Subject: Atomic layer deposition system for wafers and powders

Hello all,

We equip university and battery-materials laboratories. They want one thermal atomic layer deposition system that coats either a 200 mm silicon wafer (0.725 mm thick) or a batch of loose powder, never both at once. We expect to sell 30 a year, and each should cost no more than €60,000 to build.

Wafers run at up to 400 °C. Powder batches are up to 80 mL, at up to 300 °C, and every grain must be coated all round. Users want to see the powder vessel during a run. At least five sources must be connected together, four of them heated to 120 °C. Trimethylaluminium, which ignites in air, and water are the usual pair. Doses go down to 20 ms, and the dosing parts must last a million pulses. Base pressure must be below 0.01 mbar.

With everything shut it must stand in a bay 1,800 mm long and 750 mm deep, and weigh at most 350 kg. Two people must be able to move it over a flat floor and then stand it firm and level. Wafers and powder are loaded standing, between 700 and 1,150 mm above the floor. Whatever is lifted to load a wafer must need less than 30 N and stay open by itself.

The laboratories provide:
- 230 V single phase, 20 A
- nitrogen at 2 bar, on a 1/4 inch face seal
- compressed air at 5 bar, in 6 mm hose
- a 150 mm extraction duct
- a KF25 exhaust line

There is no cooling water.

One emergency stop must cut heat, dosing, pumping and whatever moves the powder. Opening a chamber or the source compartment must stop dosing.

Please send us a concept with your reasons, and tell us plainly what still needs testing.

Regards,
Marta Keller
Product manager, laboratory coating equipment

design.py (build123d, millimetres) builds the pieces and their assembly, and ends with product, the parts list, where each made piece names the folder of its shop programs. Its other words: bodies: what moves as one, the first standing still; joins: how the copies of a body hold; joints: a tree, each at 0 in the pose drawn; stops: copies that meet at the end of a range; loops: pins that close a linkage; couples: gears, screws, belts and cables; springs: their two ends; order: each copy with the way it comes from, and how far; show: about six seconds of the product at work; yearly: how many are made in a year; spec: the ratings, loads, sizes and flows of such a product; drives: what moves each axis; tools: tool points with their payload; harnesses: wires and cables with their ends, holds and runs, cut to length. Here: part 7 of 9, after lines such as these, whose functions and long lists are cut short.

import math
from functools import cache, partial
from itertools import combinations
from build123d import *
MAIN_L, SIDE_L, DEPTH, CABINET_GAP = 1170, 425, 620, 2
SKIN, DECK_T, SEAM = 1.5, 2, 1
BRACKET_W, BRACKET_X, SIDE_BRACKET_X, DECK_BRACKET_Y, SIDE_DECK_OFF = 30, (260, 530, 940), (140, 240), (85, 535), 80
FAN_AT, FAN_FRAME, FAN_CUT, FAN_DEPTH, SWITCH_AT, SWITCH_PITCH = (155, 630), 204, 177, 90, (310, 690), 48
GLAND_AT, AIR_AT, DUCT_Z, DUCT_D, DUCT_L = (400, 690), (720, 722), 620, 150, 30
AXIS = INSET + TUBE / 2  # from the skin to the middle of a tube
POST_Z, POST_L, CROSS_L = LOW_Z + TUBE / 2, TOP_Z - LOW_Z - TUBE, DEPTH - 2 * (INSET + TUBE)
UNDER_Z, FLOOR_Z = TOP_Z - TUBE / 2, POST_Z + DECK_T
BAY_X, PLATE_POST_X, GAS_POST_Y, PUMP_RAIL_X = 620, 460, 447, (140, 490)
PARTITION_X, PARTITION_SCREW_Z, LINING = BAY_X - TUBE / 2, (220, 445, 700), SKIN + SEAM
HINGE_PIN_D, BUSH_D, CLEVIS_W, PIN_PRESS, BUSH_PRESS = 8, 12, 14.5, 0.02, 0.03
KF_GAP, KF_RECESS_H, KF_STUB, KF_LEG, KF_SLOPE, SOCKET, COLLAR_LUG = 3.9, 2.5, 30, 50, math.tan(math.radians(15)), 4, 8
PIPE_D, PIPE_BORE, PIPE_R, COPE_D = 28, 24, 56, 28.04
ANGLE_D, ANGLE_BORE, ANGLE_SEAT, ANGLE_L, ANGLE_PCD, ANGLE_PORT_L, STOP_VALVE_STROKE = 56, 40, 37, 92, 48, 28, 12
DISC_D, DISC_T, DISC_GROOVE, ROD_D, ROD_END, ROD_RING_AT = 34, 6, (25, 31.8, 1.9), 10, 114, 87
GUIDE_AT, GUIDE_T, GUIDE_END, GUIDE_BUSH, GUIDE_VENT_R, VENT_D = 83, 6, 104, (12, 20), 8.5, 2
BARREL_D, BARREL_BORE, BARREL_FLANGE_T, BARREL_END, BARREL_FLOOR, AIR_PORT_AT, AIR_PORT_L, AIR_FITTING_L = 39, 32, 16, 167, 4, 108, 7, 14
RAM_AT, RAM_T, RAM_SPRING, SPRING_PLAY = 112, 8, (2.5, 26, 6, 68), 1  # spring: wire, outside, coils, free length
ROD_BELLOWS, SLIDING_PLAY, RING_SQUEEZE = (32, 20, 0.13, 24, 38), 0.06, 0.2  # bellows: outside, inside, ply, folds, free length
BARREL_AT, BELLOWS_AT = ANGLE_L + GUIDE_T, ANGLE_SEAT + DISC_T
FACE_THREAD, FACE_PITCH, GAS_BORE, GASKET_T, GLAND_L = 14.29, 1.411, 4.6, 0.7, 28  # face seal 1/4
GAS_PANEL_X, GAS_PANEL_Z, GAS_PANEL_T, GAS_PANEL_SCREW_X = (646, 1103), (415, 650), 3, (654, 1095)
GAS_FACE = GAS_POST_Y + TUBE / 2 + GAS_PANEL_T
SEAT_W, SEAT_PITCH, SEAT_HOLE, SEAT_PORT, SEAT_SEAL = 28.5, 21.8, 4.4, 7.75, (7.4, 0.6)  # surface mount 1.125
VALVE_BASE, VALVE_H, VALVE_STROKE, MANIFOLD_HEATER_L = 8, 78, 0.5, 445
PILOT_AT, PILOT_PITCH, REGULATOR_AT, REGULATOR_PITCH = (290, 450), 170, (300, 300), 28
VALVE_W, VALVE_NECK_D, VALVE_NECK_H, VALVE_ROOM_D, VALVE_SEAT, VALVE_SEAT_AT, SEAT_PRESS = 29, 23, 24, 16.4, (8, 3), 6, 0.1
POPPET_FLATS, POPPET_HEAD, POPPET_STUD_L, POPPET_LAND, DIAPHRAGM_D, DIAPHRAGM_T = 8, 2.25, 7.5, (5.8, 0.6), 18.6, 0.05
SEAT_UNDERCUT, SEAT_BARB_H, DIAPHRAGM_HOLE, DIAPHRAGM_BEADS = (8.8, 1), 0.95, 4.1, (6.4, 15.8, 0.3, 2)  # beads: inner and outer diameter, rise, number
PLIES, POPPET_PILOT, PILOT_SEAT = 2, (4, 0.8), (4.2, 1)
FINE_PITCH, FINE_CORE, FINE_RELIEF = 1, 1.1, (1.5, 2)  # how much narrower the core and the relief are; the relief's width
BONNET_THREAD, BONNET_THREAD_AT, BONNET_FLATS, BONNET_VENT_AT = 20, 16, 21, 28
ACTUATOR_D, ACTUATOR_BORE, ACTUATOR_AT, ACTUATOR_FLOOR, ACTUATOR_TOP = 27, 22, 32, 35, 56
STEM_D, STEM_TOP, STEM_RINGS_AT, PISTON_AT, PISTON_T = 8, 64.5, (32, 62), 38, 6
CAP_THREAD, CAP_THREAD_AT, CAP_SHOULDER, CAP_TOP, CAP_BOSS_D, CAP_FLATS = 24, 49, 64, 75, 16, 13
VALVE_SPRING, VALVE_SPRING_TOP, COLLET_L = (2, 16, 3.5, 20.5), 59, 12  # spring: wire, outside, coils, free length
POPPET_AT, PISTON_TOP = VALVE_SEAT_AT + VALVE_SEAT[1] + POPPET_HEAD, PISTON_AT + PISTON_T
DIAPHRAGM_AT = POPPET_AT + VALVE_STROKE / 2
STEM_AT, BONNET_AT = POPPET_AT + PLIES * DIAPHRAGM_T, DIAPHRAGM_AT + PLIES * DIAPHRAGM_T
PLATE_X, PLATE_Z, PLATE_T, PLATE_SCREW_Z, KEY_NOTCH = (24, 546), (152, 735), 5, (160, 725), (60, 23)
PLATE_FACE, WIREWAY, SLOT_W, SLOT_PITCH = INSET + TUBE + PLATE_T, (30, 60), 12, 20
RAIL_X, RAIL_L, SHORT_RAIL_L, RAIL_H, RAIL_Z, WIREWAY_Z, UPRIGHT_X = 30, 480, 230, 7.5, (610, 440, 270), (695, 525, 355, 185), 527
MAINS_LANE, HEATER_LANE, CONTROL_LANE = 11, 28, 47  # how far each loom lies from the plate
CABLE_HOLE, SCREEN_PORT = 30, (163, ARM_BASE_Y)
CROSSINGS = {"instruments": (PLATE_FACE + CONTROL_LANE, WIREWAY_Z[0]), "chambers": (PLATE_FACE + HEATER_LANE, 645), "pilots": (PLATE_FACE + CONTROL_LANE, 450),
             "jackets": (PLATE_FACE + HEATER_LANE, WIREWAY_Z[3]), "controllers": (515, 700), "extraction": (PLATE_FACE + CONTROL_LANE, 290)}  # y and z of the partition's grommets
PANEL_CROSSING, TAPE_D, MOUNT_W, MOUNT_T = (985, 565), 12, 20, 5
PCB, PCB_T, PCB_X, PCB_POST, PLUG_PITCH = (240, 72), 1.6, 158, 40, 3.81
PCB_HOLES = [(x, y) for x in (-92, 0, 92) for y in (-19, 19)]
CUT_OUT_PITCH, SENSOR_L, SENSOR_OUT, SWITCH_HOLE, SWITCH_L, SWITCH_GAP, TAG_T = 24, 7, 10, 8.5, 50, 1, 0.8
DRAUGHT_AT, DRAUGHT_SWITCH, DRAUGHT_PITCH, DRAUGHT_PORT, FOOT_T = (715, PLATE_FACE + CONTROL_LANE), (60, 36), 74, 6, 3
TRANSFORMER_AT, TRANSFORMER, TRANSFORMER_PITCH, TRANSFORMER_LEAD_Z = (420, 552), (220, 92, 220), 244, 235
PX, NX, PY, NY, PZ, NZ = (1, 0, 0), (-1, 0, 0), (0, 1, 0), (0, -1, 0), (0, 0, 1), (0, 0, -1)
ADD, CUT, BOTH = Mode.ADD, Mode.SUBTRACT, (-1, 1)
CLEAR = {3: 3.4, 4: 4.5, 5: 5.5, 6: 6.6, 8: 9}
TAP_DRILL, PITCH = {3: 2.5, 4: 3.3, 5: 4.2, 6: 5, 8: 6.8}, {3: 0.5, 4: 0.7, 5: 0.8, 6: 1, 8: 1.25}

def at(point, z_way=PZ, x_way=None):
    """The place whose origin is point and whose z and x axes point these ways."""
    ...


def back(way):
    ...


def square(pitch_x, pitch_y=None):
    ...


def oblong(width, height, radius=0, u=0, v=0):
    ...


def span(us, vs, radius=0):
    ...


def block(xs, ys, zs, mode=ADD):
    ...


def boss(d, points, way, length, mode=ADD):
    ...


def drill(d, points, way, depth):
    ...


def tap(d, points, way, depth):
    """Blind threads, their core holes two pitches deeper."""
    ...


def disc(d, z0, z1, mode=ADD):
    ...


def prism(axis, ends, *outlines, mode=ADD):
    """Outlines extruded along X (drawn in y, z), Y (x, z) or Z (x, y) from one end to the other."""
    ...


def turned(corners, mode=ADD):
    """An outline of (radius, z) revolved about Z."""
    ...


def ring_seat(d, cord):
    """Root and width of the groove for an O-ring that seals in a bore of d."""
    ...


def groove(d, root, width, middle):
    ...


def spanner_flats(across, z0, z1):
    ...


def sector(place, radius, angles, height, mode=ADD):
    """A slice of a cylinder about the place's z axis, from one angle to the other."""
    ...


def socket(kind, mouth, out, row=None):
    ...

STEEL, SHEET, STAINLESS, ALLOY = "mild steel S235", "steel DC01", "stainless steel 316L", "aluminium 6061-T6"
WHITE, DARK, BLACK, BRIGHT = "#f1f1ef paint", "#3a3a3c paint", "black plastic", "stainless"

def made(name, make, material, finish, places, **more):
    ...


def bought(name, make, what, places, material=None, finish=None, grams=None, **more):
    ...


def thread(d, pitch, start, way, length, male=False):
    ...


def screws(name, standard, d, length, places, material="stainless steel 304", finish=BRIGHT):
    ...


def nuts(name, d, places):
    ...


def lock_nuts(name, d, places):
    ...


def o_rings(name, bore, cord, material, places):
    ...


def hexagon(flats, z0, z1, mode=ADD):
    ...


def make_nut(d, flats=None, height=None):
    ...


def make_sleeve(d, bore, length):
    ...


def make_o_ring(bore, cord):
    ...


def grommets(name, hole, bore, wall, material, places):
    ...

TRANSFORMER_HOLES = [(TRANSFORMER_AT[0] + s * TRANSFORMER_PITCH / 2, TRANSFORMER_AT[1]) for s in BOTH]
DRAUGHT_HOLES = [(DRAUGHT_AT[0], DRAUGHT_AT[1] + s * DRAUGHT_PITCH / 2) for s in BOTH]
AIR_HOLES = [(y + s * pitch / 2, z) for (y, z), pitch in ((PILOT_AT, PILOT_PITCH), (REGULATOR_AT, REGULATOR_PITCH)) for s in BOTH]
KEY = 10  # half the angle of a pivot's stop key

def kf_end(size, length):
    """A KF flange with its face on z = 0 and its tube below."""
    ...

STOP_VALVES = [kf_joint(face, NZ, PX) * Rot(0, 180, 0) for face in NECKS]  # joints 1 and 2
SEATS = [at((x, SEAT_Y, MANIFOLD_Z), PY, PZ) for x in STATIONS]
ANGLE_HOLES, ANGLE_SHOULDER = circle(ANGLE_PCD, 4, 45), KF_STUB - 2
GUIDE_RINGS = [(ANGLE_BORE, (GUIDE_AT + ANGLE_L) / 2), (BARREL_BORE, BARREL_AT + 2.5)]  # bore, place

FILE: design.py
RAM_SPRING_ENDS = (RAM_AT + RAM_T, BARREL_END - BARREL_FLOOR)


def make_stop_valve_body():  # KF25
    r, bore = ANGLE_D / 2, ANGLE_BORE / 2
    with BuildPart() as body:
        turned([(0, KF_STUB - SOCKET), (r - 2, KF_STUB - SOCKET), (r, ANGLE_SHOULDER), (r, ANGLE_L), (0, ANGLE_L)])
        turned([(0, ANGLE_SEAT), (bore, ANGLE_SEAT, 0.8), (bore, ANGLE_L - 1.5), (bore + 0.5, ANGLE_L), (0, ANGLE_L)], CUT)
        disc(PIPE_BORE, 0, ANGLE_SEAT, CUT)
        disc(PIPE_D + 0.1, 0, KF_STUB, CUT)
        drill(PIPE_BORE, [(0, 0, KF_LEG)], PY, r)
        drill(PIPE_D + 0.1, [(0, KF_LEG - ANGLE_PORT_L, KF_LEG)], PY, r)
        tap(4, [(*p, ANGLE_L) for p in ANGLE_HOLES], NZ, 10)
    return body.part


def make_valve_port():  # KF25
    return kf_end(25, ANGLE_PORT_L)


def make_valve_disc():
    r, rod = DISC_D / 2, (ROD_D - SLIDING_PLAY) / 2
    with BuildPart() as valve_disc:
        turned([(0, ANGLE_SEAT), (r, ANGLE_SEAT), (r, BELLOWS_AT), (rod, BELLOWS_AT, 1), (rod, ROD_END - 0.5), (rod - 0.5, ROD_END), (0, ROD_END)])
        turned(span([d / 2 for d in DISC_GROOVE[:2]], (ANGLE_SEAT, ANGLE_SEAT + DISC_GROOVE[2])), CUT)
        groove(ROD_D, *ring_seat(ROD_D, 1.5), ROD_RING_AT)
        tap(5, [(0, 0, ROD_END)], NZ, 12)
    return valve_disc.part


def make_rod_bellows():
    return make_sleeve(*ROD_BELLOWS[:2], GUIDE_AT - BELLOWS_AT)


def make_rod_guide():
    wet, dry, vent_z = ANGLE_BORE / 2 - 0.05, BARREL_BORE / 2 - 0.05, ANGLE_L + GUIDE_T / 2
    with BuildPart() as guide:
        turned([(0, GUIDE_AT), (wet - 0.5, GUIDE_AT), (wet, GUIDE_AT + 0.5), (wet, ANGLE_L), (ANGLE_D / 2, ANGLE_L), (ANGLE_D / 2, BARREL_AT), (dry, BARREL_AT), (dry, GUIDE_END - 0.5), (dry - 0.5, GUIDE_END), (0, GUIDE_END)])
        for bore, z in GUIDE_RINGS:
            groove(bore, *ring_seat(bore, 2), z)
        disc(GUIDE_BUSH[0] - BUSH_PRESS, GUIDE_AT, GUIDE_END, CUT)
        drill(CLEAR[4], [(*p, ANGLE_L) for p in ANGLE_HOLES], PZ, GUIDE_T)
        drill(VENT_D, [(GUIDE_VENT_R, 0, GUIDE_AT)], PZ, vent_z - GUIDE_AT + 1)  # the bellows breathes here
        drill(VENT_D + 1, [(ANGLE_D / 2, 0, vent_z)], NX, ANGLE_D / 2 - GUIDE_VENT_R)
    return guide.part


def make_stop_valve_piston():
    top = RAM_AT + RAM_T
    with BuildPart() as piston:
        disc(BARREL_BORE - 0.15, RAM_AT, top)
        chamfer(piston.edges().filter_by(GeomType.CIRCLE), 0.4)
        groove(BARREL_BORE, *ring_seat(BARREL_BORE, 2), RAM_AT + RAM_T / 2)
        disc(ROD_D, RAM_AT, ROD_END, CUT)
        disc(CLEAR[5], RAM_AT, top, CUT)
    return piston.part


def coil_spring(sizes, length):
    wire, outside, *_ = sizes
    return make_sleeve(outside, outside - 2 * wire, length)


def make_stop_valve_spring():
    return coil_spring(RAM_SPRING, RAM_SPRING_ENDS[1] - RAM_SPRING_ENDS[0])


def make_air_cylinder():
    bore, pocket, stop, flange = BARREL_BORE / 2, (RAM_SPRING[1] + SPRING_PLAY) / 2, RAM_SPRING_ENDS[0] + STOP_VALVE_STROKE, BARREL_AT + BARREL_FLANGE_T
    with BuildPart() as cylinder:
        turned([(bore + 0.5, BARREL_AT), (ANGLE_D / 2, BARREL_AT), (ANGLE_D / 2, flange), (BARREL_D / 2, flange, 0.5), (BARREL_D / 2, BARREL_END, 2), (0, BARREL_END),
                (0, RAM_SPRING_ENDS[1]), (pocket, RAM_SPRING_ENDS[1]), (pocket, stop), (bore, stop), (bore, BARREL_AT + 1)])
        disc(VENT_D + 1, RAM_SPRING_ENDS[1], BARREL_END, CUT)
        drill(CLEAR[4], [(*p, BARREL_AT) for p in ANGLE_HOLES], PZ, BARREL_FLANGE_T)
        tap(5, [(0, -ANGLE_D / 2, AIR_PORT_AT)], PY, AIR_PORT_L)
        drill(VENT_D, [(0, 0, AIR_PORT_AT)], NY, ANGLE_D)
    return cylinder.part


def make_air_fitting():
    with BuildPart() as fitting:
        turned([(1.25, -4), (2.5, -4), (2.5, 0), (3.9, 0), (3.9, AIR_FITTING_L), (2, AIR_FITTING_L), (2, 2), (1.25, 2)])
        add(make_nut(7, 8, 5))
    return fitting.part


def along(places, *heights):
    return [place * Pos(0, 0, z) for z in heights for place in places]


made("Stop valve body", make_stop_valve_body, STAINLESS, BRIGHT, STOP_VALVES)
made("Valve port", make_valve_port, STAINLESS, BRIGHT, [valve * at((0, KF_LEG, KF_LEG), PY) for valve in STOP_VALVES])
made("Valve disc", make_valve_disc, STAINLESS, BRIGHT, STOP_VALVES)
made("Rod bellows", make_rod_bellows, STAINLESS, BRIGHT, along(STOP_VALVES, BELLOWS_AT))
made("Rod guide", make_rod_guide, STAINLESS, BRIGHT, STOP_VALVES)
made("Stop valve piston", make_stop_valve_piston, "brass C360", "brass", STOP_VALVES)
made("Stop valve spring", make_stop_valve_spring, "spring steel", "blackened steel", along(STOP_VALVES, RAM_SPRING_ENDS[0]))
made("Air cylinder", make_air_cylinder, ALLOY, "black anodised", STOP_VALVES)
bought("Rod bush", partial(make_sleeve, GUIDE_BUSH[0], ROD_D, GUIDE_BUSH[1]), "solid bronze bush 10 x 12 x 20", along(STOP_VALVES, GUIDE_AT), "bronze CuSn12", "bronze", 6)
bought("Air fitting", make_air_fitting, "push-in fitting 4, straight, M5 with gasket", [valve * at((0, -ANGLE_D / 2, AIR_PORT_AT), NY) for valve in STOP_VALVES], "brass C360", "nickel", 4,
       threads=[thread(5, PITCH[5], (0, 0, 0), NZ, 4, True)])
bought("Disc seal", partial(make_o_ring, DISC_GROOVE[0], 2.5), "O-ring 24 x 2.5, FKM", along(STOP_VALVES, ANGLE_SEAT + DISC_GROOVE[2] - 1.25), "rubber FKM", "black rubber", 0.8)  # stretched, so it stays in the lifted disc
o_rings("Rod seal", 7.5, 1.5, "rubber FKM", along(STOP_VALVES, ROD_RING_AT))
for ring_name, (ring_bore, ring_z) in zip(("Guide seal", "Cylinder seal", "Stop piston seal"), [*GUIDE_RINGS, (BARREL_BORE, RAM_AT + RAM_T / 2)]):
    o_rings(ring_name, ring_bore - 3.5, 2, "rubber FKM", along(STOP_VALVES, ring_z))
screws("Piston screw", "ISO4762", 5, 16, along(STOP_VALVES, RAM_AT + RAM_T))
screws("Cylinder screw", "ISO4762", 4, 30, [valve * Pos(*p, BARREL_AT + BARREL_FLANGE_T) for valve in STOP_VALVES for p in ANGLE_HOLES])


# ================================================================ diaphragm valves
# The spring holds the poppet on its seat with 80 N. Air comes down the hollow stem under the piston, and lifts it with 140 N at 5 bar;
# the three rings run in PFPE grease, and drag with less than 10 N.
# The diaphragm is clamped at its rim by the bonnet and at its middle by the poppet, so the gas meets nothing that slides.
STEM_PORT_AT, CAP_VENT_AT = (ACTUATOR_FLOOR + PISTON_AT) / 2, VALVE_SPRING_TOP - 1.2
POPPET_RELIEF = (3, 1.4)
POPPET_THREAD_AT = POPPET_PILOT[1] + POPPET_RELIEF[1]


def fine_socket(d, start, mouth, floor):
    """A fine thread from the mouth down past the start of its mate, and its core down to the floor."""
    disc(d, start - FINE_PITCH, mouth, CUT)
    disc(d - FINE_CORE, floor, mouth, CUT)


def fine_spigot(d, start, shoulder):
    """The outline of a fine thread with its lead-in and relief."""
    relief = (d - FINE_RELIEF[0]) / 2
    return [(d / 2 - 0.65, start - 0.65), (d / 2, start), (d / 2, shoulder - FINE_RELIEF[1]), (relief, shoulder - FINE_RELIEF[1]), (relief, shoulder)]


def make_gas_valve_body():
    ports = [(0, 0, 0), (SEAT_PORT, 0, 0)]
    with BuildPart() as body:
        prism("Z", (0, VALVE_BASE), oblong(VALVE_W, VALVE_W))  # surface mount 1.125
        disc(VALVE_NECK_D, VALVE_BASE, VALVE_NECK_H)
        drill(SEAT_HOLE, [(*p, 0) for p in square(SEAT_PITCH)], PZ, VALVE_BASE)
        drill(SEAT_SEAL[0], ports, PZ, SEAT_SEAL[1])
        drill(GAS_BORE, ports, PZ, VALVE_BASE + 0.5)
        disc(VALVE_SEAT[0], VALVE_SEAT_AT, VALVE_BASE, CUT)
        disc(SEAT_UNDERCUT[0], VALVE_SEAT_AT, VALVE_SEAT_AT + SEAT_UNDERCUT[1], CUT)
        disc(VALVE_ROOM_D, VALVE_BASE, DIAPHRAGM_AT, CUT)
        fine_socket(BONNET_THREAD, BONNET_THREAD_AT, VALVE_NECK_H, DIAPHRAGM_AT)
    return body.part


def make_valve_seat():
    """Its barb keeps it in when heat has eased the fit."""
    bore, r, barb = GAS_BORE / 2, (VALVE_SEAT[0] + SEAT_PRESS) / 2, SEAT_UNDERCUT[0] / 2 - 0.05
    with BuildPart() as seat:
        turned([(bore, 0), (r - 0.15, 0), (barb, SEAT_BARB_H - 0.15), (barb, SEAT_BARB_H), (r, SEAT_BARB_H), (r, VALVE_SEAT[1]), (bore, VALVE_SEAT[1])])
    return seat.part


def make_poppet():
    """Its pilot centres the plies, which are sealed to it by a laser seam inside the clamped land"""
    neck, tip, land, step = POPPET_RELIEF[0] / 2, POPPET_STUD_L, POPPET_LAND[0] / 2, -POPPET_LAND[1]
    pilot, shoulder = POPPET_PILOT[0] / 2, POPPET_PILOT[1]
    with BuildPart() as poppet:
        hexagon(POPPET_FLATS, -POPPET_HEAD, step)
        turned([(0, step), (land, step), (land, 0), (pilot, 0), (pilot, shoulder), (neck, shoulder), (neck, POPPET_THREAD_AT), (2, POPPET_THREAD_AT), (2, tip - 0.5), (1.5, tip), (0, tip)])
    return poppet.part


def beaded_face(d, z):
    """The outline of what lies under one face of the diaphragm."""
    inner, outer, rise, beads = DIAPHRAGM_BEADS
    waves = [((outer - (outer - inner) * k / (2 * beads)) / 2, z + rise * (k % 2), 2) for k in range(2 * beads + 1)]
    return [(0, -1), (d / 2, -1), (d / 2, z), *waves, (0, z)]


def make_diaphragm():
    """Its beads let the middle lift without stretching the metal."""
    with BuildPart() as diaphragm:
        turned(beaded_face(DIAPHRAGM_D, DIAPHRAGM_T))
        turned(beaded_face(DIAPHRAGM_D, 0), CUT)
        disc(DIAPHRAGM_HOLE, 0, DIAPHRAGM_T, CUT)
    return diaphragm.part


def make_bonnet():
    nose, neck, shoulder, r = DIAPHRAGM_D / 2, VALVE_NECK_D / 2, VALVE_NECK_H + FINE_RELIEF[1], ACTUATOR_D / 2
    with BuildPart() as bonnet:
        turned([(0, BONNET_AT), (nose - 0.3, BONNET_AT), (nose, BONNET_AT + 0.3), *fine_spigot(BONNET_THREAD, BONNET_THREAD_AT, shoulder), (neck, shoulder), (neck, ACTUATOR_AT), (r - 0.5, ACTUATOR_AT), (r, ACTUATOR_AT + 0.5),
                (r, ACTUATOR_TOP), (0, ACTUATOR_TOP)])
        spanner_flats(BONNET_FLATS, shoulder, ACTUATOR_AT)
        disc(VALVE_ROOM_D, BONNET_AT, BONNET_AT + 1.5, CUT)
        disc(STEM_D + 1, BONNET_AT, BONNET_VENT_AT + 1.5, CUT)
        turned([(0, BONNET_AT), (STEM_D / 2, BONNET_AT), (STEM_D / 2, ACTUATOR_FLOOR - 1), (STEM_D / 2 + 0.4, ACTUATOR_FLOOR), (ACTUATOR_BORE / 2, ACTUATOR_FLOOR), (ACTUATOR_BORE / 2, PISTON_TOP),
                ((CAP_THREAD - FINE_CORE) / 2, PISTON_TOP + 1.5), (0, PISTON_TOP + 1.5)], CUT)
        fine_socket(CAP_THREAD, CAP_THREAD_AT, ACTUATOR_TOP, PISTON_TOP + 1.5)
        drill(VENT_D, [(0, 0, BONNET_VENT_AT)], PX, neck)  # shows a torn diaphragm to a leak detector
    return bonnet.part


def make_valve_piston():
    stem, r = (STEM_D - SLIDING_PLAY) / 2, ACTUATOR_BORE / 2 - 0.07
    with BuildPart() as piston:
        turned([(0, STEM_AT), (POPPET_LAND[0] / 2, STEM_AT), (stem, STEM_AT + 1), (stem, PISTON_AT), (r, PISTON_AT), (r, PISTON_TOP), (stem, PISTON_TOP), (stem, STEM_TOP - 0.4), (stem - 0.4, STEM_TOP), (0, STEM_TOP)])
        groove(ACTUATOR_BORE, *ring_seat(ACTUATOR_BORE, 2), PISTON_AT + PISTON_T / 2)
        for z in STEM_RINGS_AT:
            groove(STEM_D, *ring_seat(STEM_D, 1.5), z)
        tap(4, [(0, 0, STEM_AT)], PZ, POPPET_STUD_L + 1.5)
        disc(PILOT_SEAT[0], STEM_AT, STEM_AT + PILOT_SEAT[1], CUT)
        disc(VENT_D + 1, STEM_PORT_AT, STEM_TOP, CUT)
        drill(VENT_D, [(-stem, 0, STEM_PORT_AT)], PX, STEM_D)
    return piston.part


def make_valve_spring():
    return coil_spring(VALVE_SPRING, VALVE_SPRING_TOP - PISTON_TOP)


def make_valve_cap():
    """Its skirt stops the piston."""
    stop, skirt, r, top = PISTON_TOP + VALVE_STROKE, ACTUATOR_BORE / 2 - 0.2, ACTUATOR_D / 2, CAP_BOSS_D / 2
    with BuildPart() as cap:
        turned([(0, stop), (skirt, stop), (skirt, CAP_THREAD_AT - 1.2), *fine_spigot(CAP_THREAD, CAP_THREAD_AT, ACTUATOR_TOP)[1:], (r, ACTUATOR_TOP), (r, CAP_SHOULDER - 1), (r - 1, CAP_SHOULDER),
                (top, CAP_SHOULDER), (top, CAP_TOP - 0.5), (top - 0.5, CAP_TOP), (0, CAP_TOP)])
        spanner_flats(CAP_FLATS, CAP_SHOULDER + 2, CAP_TOP)
        disc(VALVE_SPRING[1] + SPRING_PLAY, stop, VALVE_SPRING_TOP, CUT)
        turned([(0, VALVE_SPRING_TOP), (STEM_D / 2 + 0.4, VALVE_SPRING_TOP), (STEM_D / 2, VALVE_SPRING_TOP + 1), (STEM_D / 2, CAP_TOP), (0, CAP_TOP)], CUT)
        drill(VENT_D, [(0, 0, CAP_VENT_AT)], PX, r)
    return cap.part


def make_hose_collet():
    r, seat = STEM_D / 2 + 0.02, CAP_TOP - VALVE_H
    with BuildPart() as collet:
        turned([(1.25, -COLLET_L), (r - 0.4, -COLLET_L), (r, 1 - COLLET_L), (r, seat), (4.7, seat), (4.7, 0), (2, 0), (2, 2 - COLLET_L), (1.25, 2 - COLLET_L)])
    return collet.part


def fine_thread(d, start, end, male=False):
    return thread(d, FINE_PITCH, (0, 0, start), PZ, end - start, male)


made("Gas valve body", make_gas_valve_body, STAINLESS, BRIGHT, SEATS, threads=[fine_thread(BONNET_THREAD, BONNET_THREAD_AT - FINE_PITCH, VALVE_NECK_H)])
made("Valve seat", make_valve_seat, "PFA", "white plastic", along(SEATS, VALVE_SEAT_AT))
made("Poppet", make_poppet, STAINLESS, BRIGHT, along(SEATS, POPPET_AT), threads=[thread(4, PITCH[4], (0, 0, POPPET_STUD_L), NZ, POPPET_STUD_L - POPPET_THREAD_AT, True)])
made("Diaphragm", make_diaphragm, "stainless spring steel 301", BRIGHT, along(SEATS, *[DIAPHRAGM_AT + k * DIAPHRAGM_T for k in range(PLIES)]), flexible=True)  # its middle goes with the piston
made("Bonnet", make_bonnet, "stainless steel 303", BRIGHT, SEATS,
     threads=[fine_thread(BONNET_THREAD, BONNET_THREAD_AT, VALVE_NECK_H, True), fine_thread(CAP_THREAD, CAP_THREAD_AT - FINE_PITCH, ACTUATOR_TOP)])
made("Valve piston", make_valve_piston, "brass C360", "brass", SEATS, threads=[thread(4, PITCH[4], (0, 0, STEM_AT + PILOT_SEAT[1]), PZ, POPPET_STUD_L + 1.5 - PILOT_SEAT[1])])
made("Valve spring", make_valve_spring, "stainless steel 304", BRIGHT, along(SEATS, PISTON_TOP))
made("Valve cap", make_valve_cap, ALLOY, "#2f5fa8 anodised", SEATS, threads=[fine_thread(CAP_THREAD, CAP_THREAD_AT, ACTUATOR_TOP - FINE_RELIEF[1], True)])
bought("Hose collet", make_hose_collet, "press-in cartridge fitting for hose 4, barbed, bore 8, FKM seal, 150 C", along(SEATS, VALVE_H), "brass C360", "nickel", 4)
o_rings("Stem seal", 5.5, 1.5, "rubber FKM", along(SEATS, *STEM_RINGS_AT))
o_rings("Piston seal", ACTUATOR_BORE - 3.5, 2, "rubber FKM", along(SEATS, PISTON_AT + PISTON_T / 2))


# ================================================================ electrics and air
def fixings(length):
    return 40, length / 2, length - 20


RAIL_END, UPRIGHT_L = RAIL_X + RAIL_L, WIREWAY_Z[0] - WIREWAY_Z[-1] + WIREWAY[0]
RAILS = [Pos(RAIL_END - length, PLATE_FACE, z) for length, z in zip((RAIL_L, SHORT_RAIL_L, RAIL_L), RAIL_Z)]
WIREWAYS, UPRIGHT = [Pos(RAIL_X, PLATE_FACE, z) for z in WIREWAY_Z], at((UPRIGHT_X, PLATE_FACE, WIREWAY_Z[-1] - WIREWAY[0] / 2), NX, PZ)
RAIL_FIXINGS = [(place * Pos(x, floor, 0)).position for place, length, floor in (*zip(RAILS, (RAIL_L, SHORT_RAIL_L, RAIL_L), [1] * 3), *[(duct, RAIL_L, 1.5) for duct in WIREWAYS], (UPRIGHT, UPRIGHT_L, 1.5))
                for x in fixings(length)]
PCB_AT, MAINS_EXIT_Z = at((PCB_X, PLATE_FACE + PCB_POST, RAIL_Z[1]), PY, NX), 600


def make_mounting_plate():
    with BuildPart() as plate:
        prism("Y", (-PLATE_T, 0), span(PLATE_X, PLATE_Z, 5))
        prism("Y", (-PLATE_T, 0), *[oblong(KEY_NOTCH[0], 2 * KEY_NOTCH[1], 5, x, PLATE_Z[1]) for x in BRACKET_X[:2]], mode=CUT)  # a key reaches the front panel's screws
        drill(CLEAR[5], [(x, 0, z) for x in (AXIS, PLATE_POST_X) for z in PLATE_SCREW_Z], NY, PLATE_T)
        drill(4, [(p.X, 0, p.Z) for p in RAIL_FIXINGS], NY, PLATE_T)
        drill(3, [(PCB_X + x, 0, RAIL_Z[1] + z) for x, z in PCB_HOLES], NY, PLATE_T)
    return plate.part


def make_din_rail(length):  # EN 60715, 35 x 7.5
    half = [(0, 13.5), (RAIL_H - 1, 13.5), (RAIL_H - 1, 17.5), (RAIL_H, 17.5), (RAIL_H, 12.5), (1, 12.5)]
    with BuildPart() as rail:
        prism("X", (0, length), half + [(y, -z) for y, z in half[::-1]])
        drill(CLEAR[4], [(x, 0, 0) for x in fixings(length)], PY, 1)
    return rail.part


def make_wireway(length, gaps=()):
    """Its fingers are broken out at the gaps, where a loom leaves it."""
    w, h = WIREWAY[0] / 2, WIREWAY[1]
    half = [(0, w), (h - 2, w), (h - 2, w + 0.6), (h, w), (h, w - 1.5), (1.5, w - 1.5)]
    with BuildPart() as duct:
        prism("X", (0, length), half + [(y, -z) for y, z in half[::-1]])
        prism("Z", (-w - 1, w + 1), *[oblong(SLOT_W, h, 0, x, h / 2 + 4) for x in range(SLOT_PITCH, length, SLOT_PITCH)], mode=CUT)
        for x in gaps:
            block((x - w, x + w), (1.5, h), (-w - 1, w + 1), CUT)
        drill(CLEAR[4], [(x, 0, 0) for x in fixings(length)], PY, 1.5)
    return duct.part

def make_wireway_lid(length):
    w, h = WIREWAY[0] / 2, WIREWAY[1]
    half = [(h + 1.2, w + 1.8), (h - 4, w + 1.8), (h - 4, w + 0.7), (h - 2, w + 0.05), (h - 2, w + 0.7), (h, w + 0.7)]
    with BuildPart() as lid:
        prism("X", (0, length), half + [(y, -z) for y, z in half[::-1]])
    return lid.part


def terminal_pins(height, side, lane, pitch, pins):
    """The mouths of a row of terminals in a rail unit's top (side 1) or underside."""
    return {pin: (pitch * (k - (len(pins.split()) - 1) / 2), lane, side * height / 2) for k, pin in enumerate(pins.split())}


def make_rail_unit(name):
    """A case that snaps onto the rail, with a terminal step above and below its nose."""
    width, height, depth, nose = RAIL_UNITS[name][3]
    step, barb = depth - 18, [(2, 17.6), (4, 16.7), (RAIL_H - 1, 16.7), (RAIL_H - 1, 17.55), (RAIL_H, 17.55)]
    with BuildPart() as unit:
        prism("X", (-width / 2, width / 2), [(2, -height / 2), (step, -height / 2), (step, -nose / 2), (depth, -nose / 2), (depth, nose / 2), (step, nose / 2), (step, height / 2), (2, height / 2)])
        prism("X", (-width / 2, width / 2), barb + [(y, -z) for y, z in barb[::-1]], mode=CUT)
        for side, lane, pitch, pins in TERMINALS.get(name, {}).values():
            drill(min(pitch - 0.8, 5), terminal_pins(height, side, lane, pitch, pins).values(), (0, 0, -side), 6)
        for kind, z in FRONT_SOCKETS.get(name, {}).items():
            socket(kind, (0, depth, z), PY)
        if name == "Breaker":
            prism("X", (4 - width / 2, width / 2 - 4), [(depth, -3), (depth + 9, 5, 1), (depth + 7, 9, 1), (depth, 7)])  # toggle
    return unit.part


def numbered(*stems, count=12):
    return " ".join(stem.format(n + 1) for n in range(count) for stem in stems)


RAIL_UNITS = {  # what it is, rail, the middle of each copy, (width, height, depth, nose), grams, colour
    "Computer": ("fanless industrial PC, 24 V 25 W, USB-C display port with 30 W, DIN rail", 0, [65], (49.6, 100, 110, 80), 850, "#33363a"),
    "PLC": ("PLC CPU, 14 inputs, 10 outputs, 24 V 12 W, DIN rail", 0, [150], (119.6, 90, 75, 60), 415, "#56606a"),
    "Output module": ("PLC module, 12 outputs 24 V, fed by the backplane, DIN rail", 0, [230, 270], (39.6, 90, 75, 60), 200, "#56606a"),
    "Analogue module": ("PLC analogue module, 6 inputs, 2 outputs, fed by the backplane, DIN rail", 0, [310], (39.6, 90, 75, 60), 220, "#56606a"),
    "Thermocouple module": ("PLC thermocouple module, 6 type K inputs, fed by the backplane, DIN rail", 0, [350, 390], (39.6, 90, 75, 60), 190, "#56606a"),
    "Stepper driver": ("stepper driver 24 V 3 A, DIN rail", 0, [430], (39.6, 90, 80, 60), 200, "#222222"),
    "Safety relay": ("safety relay for three 2-channel sensors, 3 contacts, 24 V 2 W, DIN rail", 0, [470], (39.6, 90, 115, 60), 290, "#e6c90a"),
    "Power supply": ("power supply 230 V to 24 V 7.5 A, 180 W, DIN rail", 1, [310], (39, 100, 118, 76), 620, "#b8bcc0"),
    "Breaker": ("circuit breaker 2-pole, C8, twin terminals, DIN rail", 1, range(350, 471, 40), (35.6, 85, 75, 45), 240, "#e4e4e0"),
    "Earth block": ("earth distribution block 4 mm2, bonded to its DIN rail", 2, [70], (39.6, 85, 55, 45), 70, "#8db82a"),
    "Neutral block": ("neutral distribution block 1.5 mm2, 12 ways, DIN rail", 2, [110, 150], (39.6, 85, 55, 45), 60, "#2f6fc0"),
    "Contactor": ("modular contactor 2-pole 25 A, coil 24 V 3 W with suppressor, twin terminals, DIN rail", 2, [190, 210, 230], (17.8, 85, 75, 45), 140, "#4a4d50"),
    "Heater relay": ("solid-state relay 24 to 230 V 10 A with heat sink, input 24 V, twin terminals, DIN rail", 2, range(250, 471, 20), (17.5, 85, 75, 45), 130, "#2b2b2b"),
    "Temperature limiter": ("safety temperature limiter, 2 type K inputs, latching relay, 24 V 2 W, DIN rail", 2, [492], (22.4, 85, 75, 45), 150, "#4a4d50"),
    "End stop": ("end stop for a DIN rail, 6 wide", None, [], (6, 46, 35, 20), 6, "#9a9c9e")}
TERMINALS = {  # each row: side, distance from the plate, pitch, pins
    "Computer": {"supply": (-1, CONTROL_LANE, 5, "V+ 0V")},
    "PLC": {"in": (-1, CONTROL_LANE, 5, "L+ M " + numbered("I{}", count=6)), "out": (1, CONTROL_LANE, 5, "1L+ 2L+ M " + numbered("Q{}", count=5))},
    "Output module": {"out": (-1, CONTROL_LANE, 2.5, numbered("Q{}"))},
    "Analogue module": {"in": (-1, CONTROL_LANE, 3.5, "AI1 AI2 AI3 AI4 AI5 AQ1 AQ2 M")},
    "Thermocouple module": {"in": (1, HEATER_LANE, 2.5, numbered("{}P", "{}N", count=6))},
    "Stepper driver": {"in": (1, CONTROL_LANE, 3.8, "COM STEP DIR"), "out": (-1, CONTROL_LANE, 3.8, "V+ 0V A1 A2 B1 B2")},
    "Safety relay": {"in": (1, CONTROL_LANE, 2.9, numbered("S{}1", "S{}2", count=6) + " S34"), "out": (-1, CONTROL_LANE, 5, "A1 A2 13 14 23 33 34"), "heat": (-1, HEATER_LANE, 5, "24")},
    "Power supply": {"in": (-1, MAINS_LANE, 7.5, "L N PE"), "out": (1, CONTROL_LANE, 5, "V+ 0V COM")},
    "Breaker": {"in": (1, MAINS_LANE, 17.8, "L N"), "out": (-1, MAINS_LANE, 17.8, "L N")},
    "Earth block": {"in": (1, MAINS_LANE, 6, numbered("{}", count=5)), "out": (-1, HEATER_LANE, 6, numbered("{}", count=6))},
    "Neutral block": {"in": (1, MAINS_LANE, 7.5, "N"), "out": (-1, HEATER_LANE, 3.2, numbered("{}"))},
    "Contactor": {"in": (1, MAINS_LANE, 7.5, "1 3"), "out": (-1, MAINS_LANE, 7.5, "2 4"), "coil": (1, CONTROL_LANE, 7.5, "A1 A2"), "heat": (-1, HEATER_LANE, 5, "A1")},
    "Heater relay": {"in": (1, MAINS_LANE, 7.5, "L"), "out": (-1, HEATER_LANE, 7.5, "T"), "control": (1, CONTROL_LANE, 5, "A1 A2")},
    "Temperature limiter": {"supply": (1, CONTROL_LANE, 5, "A1 A2"), "heat": (-1, HEATER_LANE, 3.5, "1P 1N 2P 2N 11 14")}}
FRONT_SOCKETS = {"Computer": {"RJ45": -20, "USB-C": 25}, "PLC": {"RJ45": -20}}  # heights over the rail

# The board fuses the 24 V, drives the pilots, filters the analogue signals, and cuts pilots, drum motor and the heaters in vacuum while a lid or door is open.
INTERLOCKS = {"Lid switch": "LID", "Door switch": "DOOR", "Gas door switch": "GASDOOR"}
PLUGS = {  # the wireway's slot that it faces, upper (1) or lower edge, the nets of its pins
    "supply": (250, 1, "+24V GND"), "stop": (230, 1, "+24V_STOP GND +24V_STOP SAFE +24V_STOP"), "motor": (210, 1, "MOTOR GND PILOTS"), "analogue": (170, 1, "AI1 AI2 AI3 AI4 AI5 SET1 SET2 GND"),
    "outputs": (110, 1, numbered("Q{}")), "PLC": (70, 1, "+24V_PLC GND SAFE GASDOOR DOOR LID"), "computer": (50, 1, "+24V_PC GND"), "fan": (270, -1, "+24V_FIELD GND"),
    **{f"gauge {n}": (270 - SLOT_PITCH * n, -1, f"+24V_FIELD GND IN{n} GND") for n in (1, 2, 3)},
    **{f"flow {n}": (210 - SLOT_PITCH * n, -1, f"+24V_FIELD GND IN{n + 3} SET{n}") for n in (1, 2)}, "pilots": (130, -1, numbered("V{}") + " PILOTS"),
    **{switch: (90 - SLOT_PITCH * k, -1, f"+24V_FIELD GND {net}") for k, (switch, net) in enumerate(INTERLOCKS.items())}}
PLUG_REFS = {plug: f"J{n}" for n, plug in enumerate(PLUGS, 1)}


def make_interface_board():
    with BuildPart() as board:
        prism("Z", (0, PCB_T), oblong(*PCB))
        drill(3.2, [(*p, 0) for p in PCB_HOLES], PZ, PCB_T)
    return board.part


def make_standoff():
    with BuildPart() as post:
        hexagon(5.5, -PCB_POST, 0)
        disc(3, -PCB_POST - 6, -PCB_POST)
        disc(3, -8, 0, CUT)
    return post.part


PILOT_OUTLETS, PILOT_INLET, PILOT_SOCKET = [(11, 12.5 * (k - 5.5), 32) for k in range(12)], (11, 0, -36), ((38, -PILOT_PITCH / 2 - 6, 0), NY, PZ)


def make_pilot_bank():
    end = PILOT_PITCH / 2 + 6
    with BuildPart() as bank:
        block((0, 22), (-end, end), (-22, 22))
        block((22, 54), (-end, 15 - end), (-22, 22))
        socket("D-sub 15", *PILOT_SOCKET)
        prism("X", (22, 54), *[oblong(10, 40, 0, y) for _, y, _ in PILOT_OUTLETS])
        for d, mouths, way in ((4, PILOT_OUTLETS, NZ), (6, [PILOT_INLET], PZ)):
            boss(d + 4.5, mouths, way, 14)
            drill(d, mouths, way, 12)
        drill(4, [(0, s * PILOT_PITCH / 2, 0) for s in BOTH], PX, 10)
    return bank.part


REGULATOR_PORTS = [((20, s * 36, 0), (0, s, 0)) for s in BOTH]  # outlet, inlet


def make_air_regulator():
    with BuildPart() as regulator:
        prism("Z", (-20, 20), span((0, 40), (-20, 20), 2))
        for d, way, length in ((28, PZ, 62), (34, NZ, 85), (30, PX, 36)):  # knob, bowl, gauge
            boss(d, [(20, 0, 0)], way, length)
        for mouth, out in REGULATOR_PORTS:
            boss(12, [mouth], back(out), 16)
            drill(6, [mouth], back(out), 14)
        drill(4, [(0, s * REGULATOR_PITCH / 2, 0) for s in BOTH], PX, 10)
    return regulator.part


def make_filter_fan():
    w = FAN_CUT / 2
    with BuildPart() as fan:
        prism("Y", (0, 16), oblong(FAN_FRAME, FAN_FRAME, 5))
        block((-w, w), (-FAN_DEPTH, 0), (-w, w))
        prism("Z", (-20, 20), *[[(s * w, -SKIN), (s * (w + 0.7), -SKIN), (s * w, -SKIN - 6)] for s in BOTH])  # barbs
        drill(FAN_CUT - 8, [(0, -FAN_DEPTH, 0)], PY, FAN_DEPTH + 12)
        prism("Y", (12, 16), *[oblong(FAN_CUT, 6, 0, 0, z) for z in range(-77, 78, 11)], mode=CUT)
        boss(56, [(0, -FAN_DEPTH, 0)], PY, 40)  # motor, on its struts
        prism("Y", (-FAN_DEPTH, 4 - FAN_DEPTH), oblong(FAN_CUT, 5), oblong(5, FAN_CUT))
    return fan.part


TRANSFORMER_PINS = {pin: (TRANSFORMER[0] / 2 + 6, 10 * k - 25, TRANSFORMER_LEAD_Z - FLOOR_Z) for k, pin in enumerate("L N PE X0 X1 X2".split())}


def make_transformer():
    length, width, height = TRANSFORMER
    x, _, z = TRANSFORMER_PINS["L"]
    with BuildPart() as case:
        prism("Z", (0, FOOT_T), oblong(TRANSFORMER_PITCH + 20, width, 5))
        prism("Y", (-width / 2, width / 2), [(-length / 2, FOOT_T), (length / 2, FOOT_T), (length / 2, height, 10), (-length / 2, height, 10)])
        block((0, x), (-32, 32), (z - 10, z + 10))
        drill(5, TRANSFORMER_PINS.values(), NX, 8)
        drill(CLEAR[6], [(s * TRANSFORMER_PITCH / 2, 0, 0) for s in BOTH], PZ, FOOT_T)
    return case.part


def make_extraction_switch():
    """It compares the gas bay with the room, which its lower port reaches through the floor."""
    d, height = DRAUGHT_SWITCH
    with BuildPart() as switch:
        turned([(0, 0), (2, 0), (2, -12), (DRAUGHT_PORT / 2, -12), (DRAUGHT_PORT / 2, 0), (d / 2, 0), (d / 2, height, 5), (0, height)])
        prism("Z", (0, FOOT_T), oblong(14, DRAUGHT_PITCH + 14, 6))
        prism("Z", (height, height + 9), *[oblong(6.3, TAG_T, 0, 0, s * 5) for s in BOTH])  # tabs 6.3, IEC 61210
        drill(4, [(d / 3, 0, height)], NZ, 8)
        drill(CLEAR[4], [(0, s * DRAUGHT_PITCH / 2, 0) for s in BOTH], PZ, FOOT_T)
    return switch.part


SWITCH_PINS = {pin: (*p, -62) for pin, p in zip("1234", square(12, 16))}


def make_main_switch_body():
    with BuildPart() as body:
        prism("Z", (-62, -SKIN), oblong(60, 60, 3))
        drill(4, [(*p, -SKIN) for p in square(SWITCH_PITCH)], NZ, 10)
        drill(5, SWITCH_PINS.values(), PZ, 8)
        turned([(0, -24.1), (5.1, -24.1), (5.1, -19.9), (3.05, -19.9), (3.05, -SKIN), (0, -SKIN)], CUT)
        sector(Pos(0, 0, -24.1), 10.2, (-KEY, 90 + KEY), 4.2, CUT)
    return body.part


def make_main_switch_shaft():
    with BuildPart() as shaft:
        turned([(0, -24), (5, -24), (5, -20), (3, -20), (3, 4), (0, 4)])
        block((-2, 2), (-2, 2), (4, 18))
        sector(Pos(0, 0, -24), 10, (-KEY, KEY), 4)
    return shaft.part


def make_main_switch_plate():
    with BuildPart() as plate:
        prism("Z", (0, 3), oblong(64, 64, 4))
        disc(12, 0, 3, CUT)
        drill(CLEAR[4], [(*p, 0) for p in square(SWITCH_PITCH)], PZ, 3)
    return plate.part


def make_main_switch_knob():
    with BuildPart() as knob:
        disc(40, 4, 14)
        prism("Z", (6, 32), oblong(12, 52, 5))
        block((-1.99, 1.99), (-1.99, 1.99), (4, 18), CUT)
    return knob.part


def make_bulkhead(d, flats, out, bore):
    with BuildPart() as fitting:
        turned([(bore / 2, -10), (d / 2, -10), (d / 2, out, 2), (bore / 2, out)])
        add(make_nut(d - 1, flats, 5))
    return fitting.part


def bulkhead(name, what, spot, d, pitch, flats, out, bore, material, finish, grams):
    bought(name, partial(make_bulkhead, d, flats, out, bore), what, [at((spot[0], DEPTH, spot[1]), PY)], material, finish, grams, threads=[thread(d, pitch, (0, 0, 0), NZ, 10, True)])
    bought(f"{name} nut", partial(make_nut, d, flats, 5), f"lock nut M{d}x{pitch}", [at((spot[0], DEPTH - SKIN, spot[1]), NY)], material, finish, 4, threads=[thread(d, pitch, (0, 0, 0), PZ, 5)])


SWITCH_PLACE, MAIN_SWITCH = at((SWITCH_AT[0], DEPTH, SWITCH_AT[1]), PY), "main switch 25 A, 2-pole, panel mount, with detent"
made("Mounting plate", make_mounting_plate, ALLOY, "aluminium", [Pos(0, PLATE_FACE, 0)])
for rail_name, rail_l, rail_places in (("DIN rail", RAIL_L, RAILS[::2]), ("Short DIN rail", SHORT_RAIL_L, RAILS[1:2])):
    bought(rail_name, partial(make_din_rail, rail_l), f"DIN rail 35 x 7.5, {rail_l} long", rail_places, SHEET, "zinc steel", round(rail_l / 3))
UPRIGHT_GAPS = [z - UPRIGHT.position.Z for z in (*WIREWAY_Z, MAINS_EXIT_Z, TRANSFORMER_LEAD_Z, *[CROSSINGS[loom][1] for loom in ("chambers", "pilots", "extraction")])]
for duct_name, duct_l, duct_gaps, duct_places, lid_l in (("Wireway", RAIL_L, (), WIREWAYS, RAIL_L), ("Upright wireway", UPRIGHT_L, UPRIGHT_GAPS, [UPRIGHT], UPRIGHT_L // 3)):
    bought(duct_name, partial(make_wireway, duct_l, duct_gaps), f"slotted wiring duct 30 x 60, {duct_l} long", duct_places, "PVC", "grey plastic", round(duct_l / 5))
    bought(f"{duct_name} lid", partial(make_wireway_lid, lid_l - 1), f"lid for a wiring duct 30, {lid_l - 1} long", [place * Pos(x, 0, 0) for place in duct_places for x in range(0, duct_l, lid_l)],
           "PVC", "grey plastic", round(lid_l / 14))
RAIL_EDGES = [[x + s * (case[0] / 2 + 3.2) for _, row, xs, case, *_ in RAIL_UNITS.values() if row == k for x in xs for s in BOTH] for k in range(len(RAILS))]
for unit_name, (what_it_is, row, middles, _, unit_grams, colour) in RAIL_UNITS.items():
    unit_places = [Pos(x, PLATE_FACE, RAIL_Z[row]) for x in middles] or [Pos(end(edges), PLATE_FACE, z) for edges, z in zip(RAIL_EDGES, RAIL_Z) for end in (min, max)]
    bought(unit_name, partial(make_rail_unit, unit_name), what_it_is, unit_places, "PA6", f"{colour} plastic", unit_grams)
made("Interface board", make_interface_board, "FR4", "green plastic", [PCB_AT])
bought("Board standoff", make_standoff, f"brass standoff M3 x {PCB_POST}, male and female", [PCB_AT * Pos(*p, 0) for p in PCB_HOLES], "brass C360", "nickel", 8,
       threads=[thread(3, 0.5, (0, 0, 0), NZ, 8), thread(3, 0.5, (0, 0, -PCB_POST), NZ, 6, True)])
screws("Board screw", "ISO7380", 3, 6, [PCB_AT * Pos(*p, PCB_T) for p in PCB_HOLES])
grommets("Partition grommet", CABLE_HOLE, CABLE_HOLE - 6, SKIN, "rubber EPDM", [at((PARTITION_X, *p), PX) for p in CROSSINGS.values()])
grommets("Gas panel grommet", CABLE_HOLE, CABLE_HOLE - 6, GAS_PANEL_T, "silicone", [at((PANEL_CROSSING[0], GAS_FACE, PANEL_CROSSING[1]), PY)])
for air_name, make_air, what_it_is, spot, hole_pitch, unit_grams in (
        ("Pilot bank", make_pilot_bank, "manifold of twelve 3/2 solenoid pilot valves, 24 V 0.5 W each, push-in 4", PILOT_AT, PILOT_PITCH, 620),
        ("Air regulator", make_air_regulator, "air filter regulator G1/8 with gauge, 0.05 to 0.7 MPa", REGULATOR_AT, REGULATOR_PITCH, 220)):
    bought(air_name, make_air, what_it_is, [Pos(PARTITION_X, *spot)], ALLOY, "aluminium", unit_grams, threads=[thread(4, 0.7, (0, s * hole_pitch / 2, 0), PX, 10) for s in BOTH])
bought("Filter fan", make_filter_fan, "filter fan 204, cut-out 177, snap-in, 105 m3/h, 24 V 6 W", [Pos(FAN_AT[0], DEPTH, FAN_AT[1])], "ABS", "#d5d6d2 plastic", 900)
bought("Transformer", make_transformer, "enclosed toroidal isolating transformer 230 V to 115 V, 1600 VA, soft start, outputs fused 10 A and 4 A, 0 V earthed", [Pos(*TRANSFORMER_AT, FLOOR_Z)],
       "laminated steel", "#8a8d90 paint", 12500)
screws("Transformer bolt", "ISO4017", 6, 16, [Pos(*p, FLOOR_Z + FOOT_T) for p in TRANSFORMER_HOLES])
lock_nuts("Transformer nut", 6, [at((*p, POST_Z), NZ) for p in TRANSFORMER_HOLES])
bought("Extraction switch", make_extraction_switch, "differential air pressure switch, makes at 20 Pa, 24 V 5 A, tabs 6.3", [Pos(*DRAUGHT_AT, FLOOR_Z)], "PC", BLACK, 70)
screws("Extraction switch screw", "ISO7380", 4, 12, [Pos(*p, FLOOR_Z + FOOT_T) for p in DRAUGHT_HOLES])
nuts("Extraction switch nut", 4, [at((*p, POST_Z), NZ) for p in DRAUGHT_HOLES])
bought("Main switch body", make_main_switch_body, MAIN_SWITCH, [SWITCH_PLACE], "PA6", BLACK, 130, threads=[thread(4, 0.7, (*p, -SKIN), NZ, 10) for p in square(SWITCH_PITCH)])
bought("Main switch shaft", make_main_switch_shaft, MAIN_SWITCH, [SWITCH_PLACE], STEEL, "zinc steel", 9)
bought("Main switch plate", make_main_switch_plate, "front plate 64 for a main switch, yellow", [SWITCH_PLACE], "PC", "#e6dc0a plastic", 14)
bought("Main switch knob", make_main_switch_knob, "push-on handle for a main switch, square 4, red", [SWITCH_PLACE], "PA6", "red plastic", 20)
bulkhead("Mains gland", "cable gland M25x1.5, cable 9 to 17", GLAND_AT, 25, 1.5, 30, 28, 13, "PA6", "grey plastic", 18)
bulkhead("Air inlet", "push-in bulkhead union 6, M14x1", AIR_AT, 14, 1, 17, 16, 6, "brass C360", "nickel", 22)
screws("Plate screw", "ISO7380", 5, 12, [at((x, PLATE_FACE, z), PY) for x in (AXIS, PLATE_POST_X) for z in PLATE_SCREW_Z])
screws("Rail screw", "ISO7380", 4, 6, [at(p, PY) for p in RAIL_FIXINGS])
screws("Air unit screw", "ISO7380", 4, 8, [at((PARTITION_X - SKIN, *p), NX) for p in AIR_HOLES])
screws("Main switch screw", "ISO7380", 4, 12, [SWITCH_PLACE * Pos(*p, 3) for p in square(SWITCH_PITCH)])
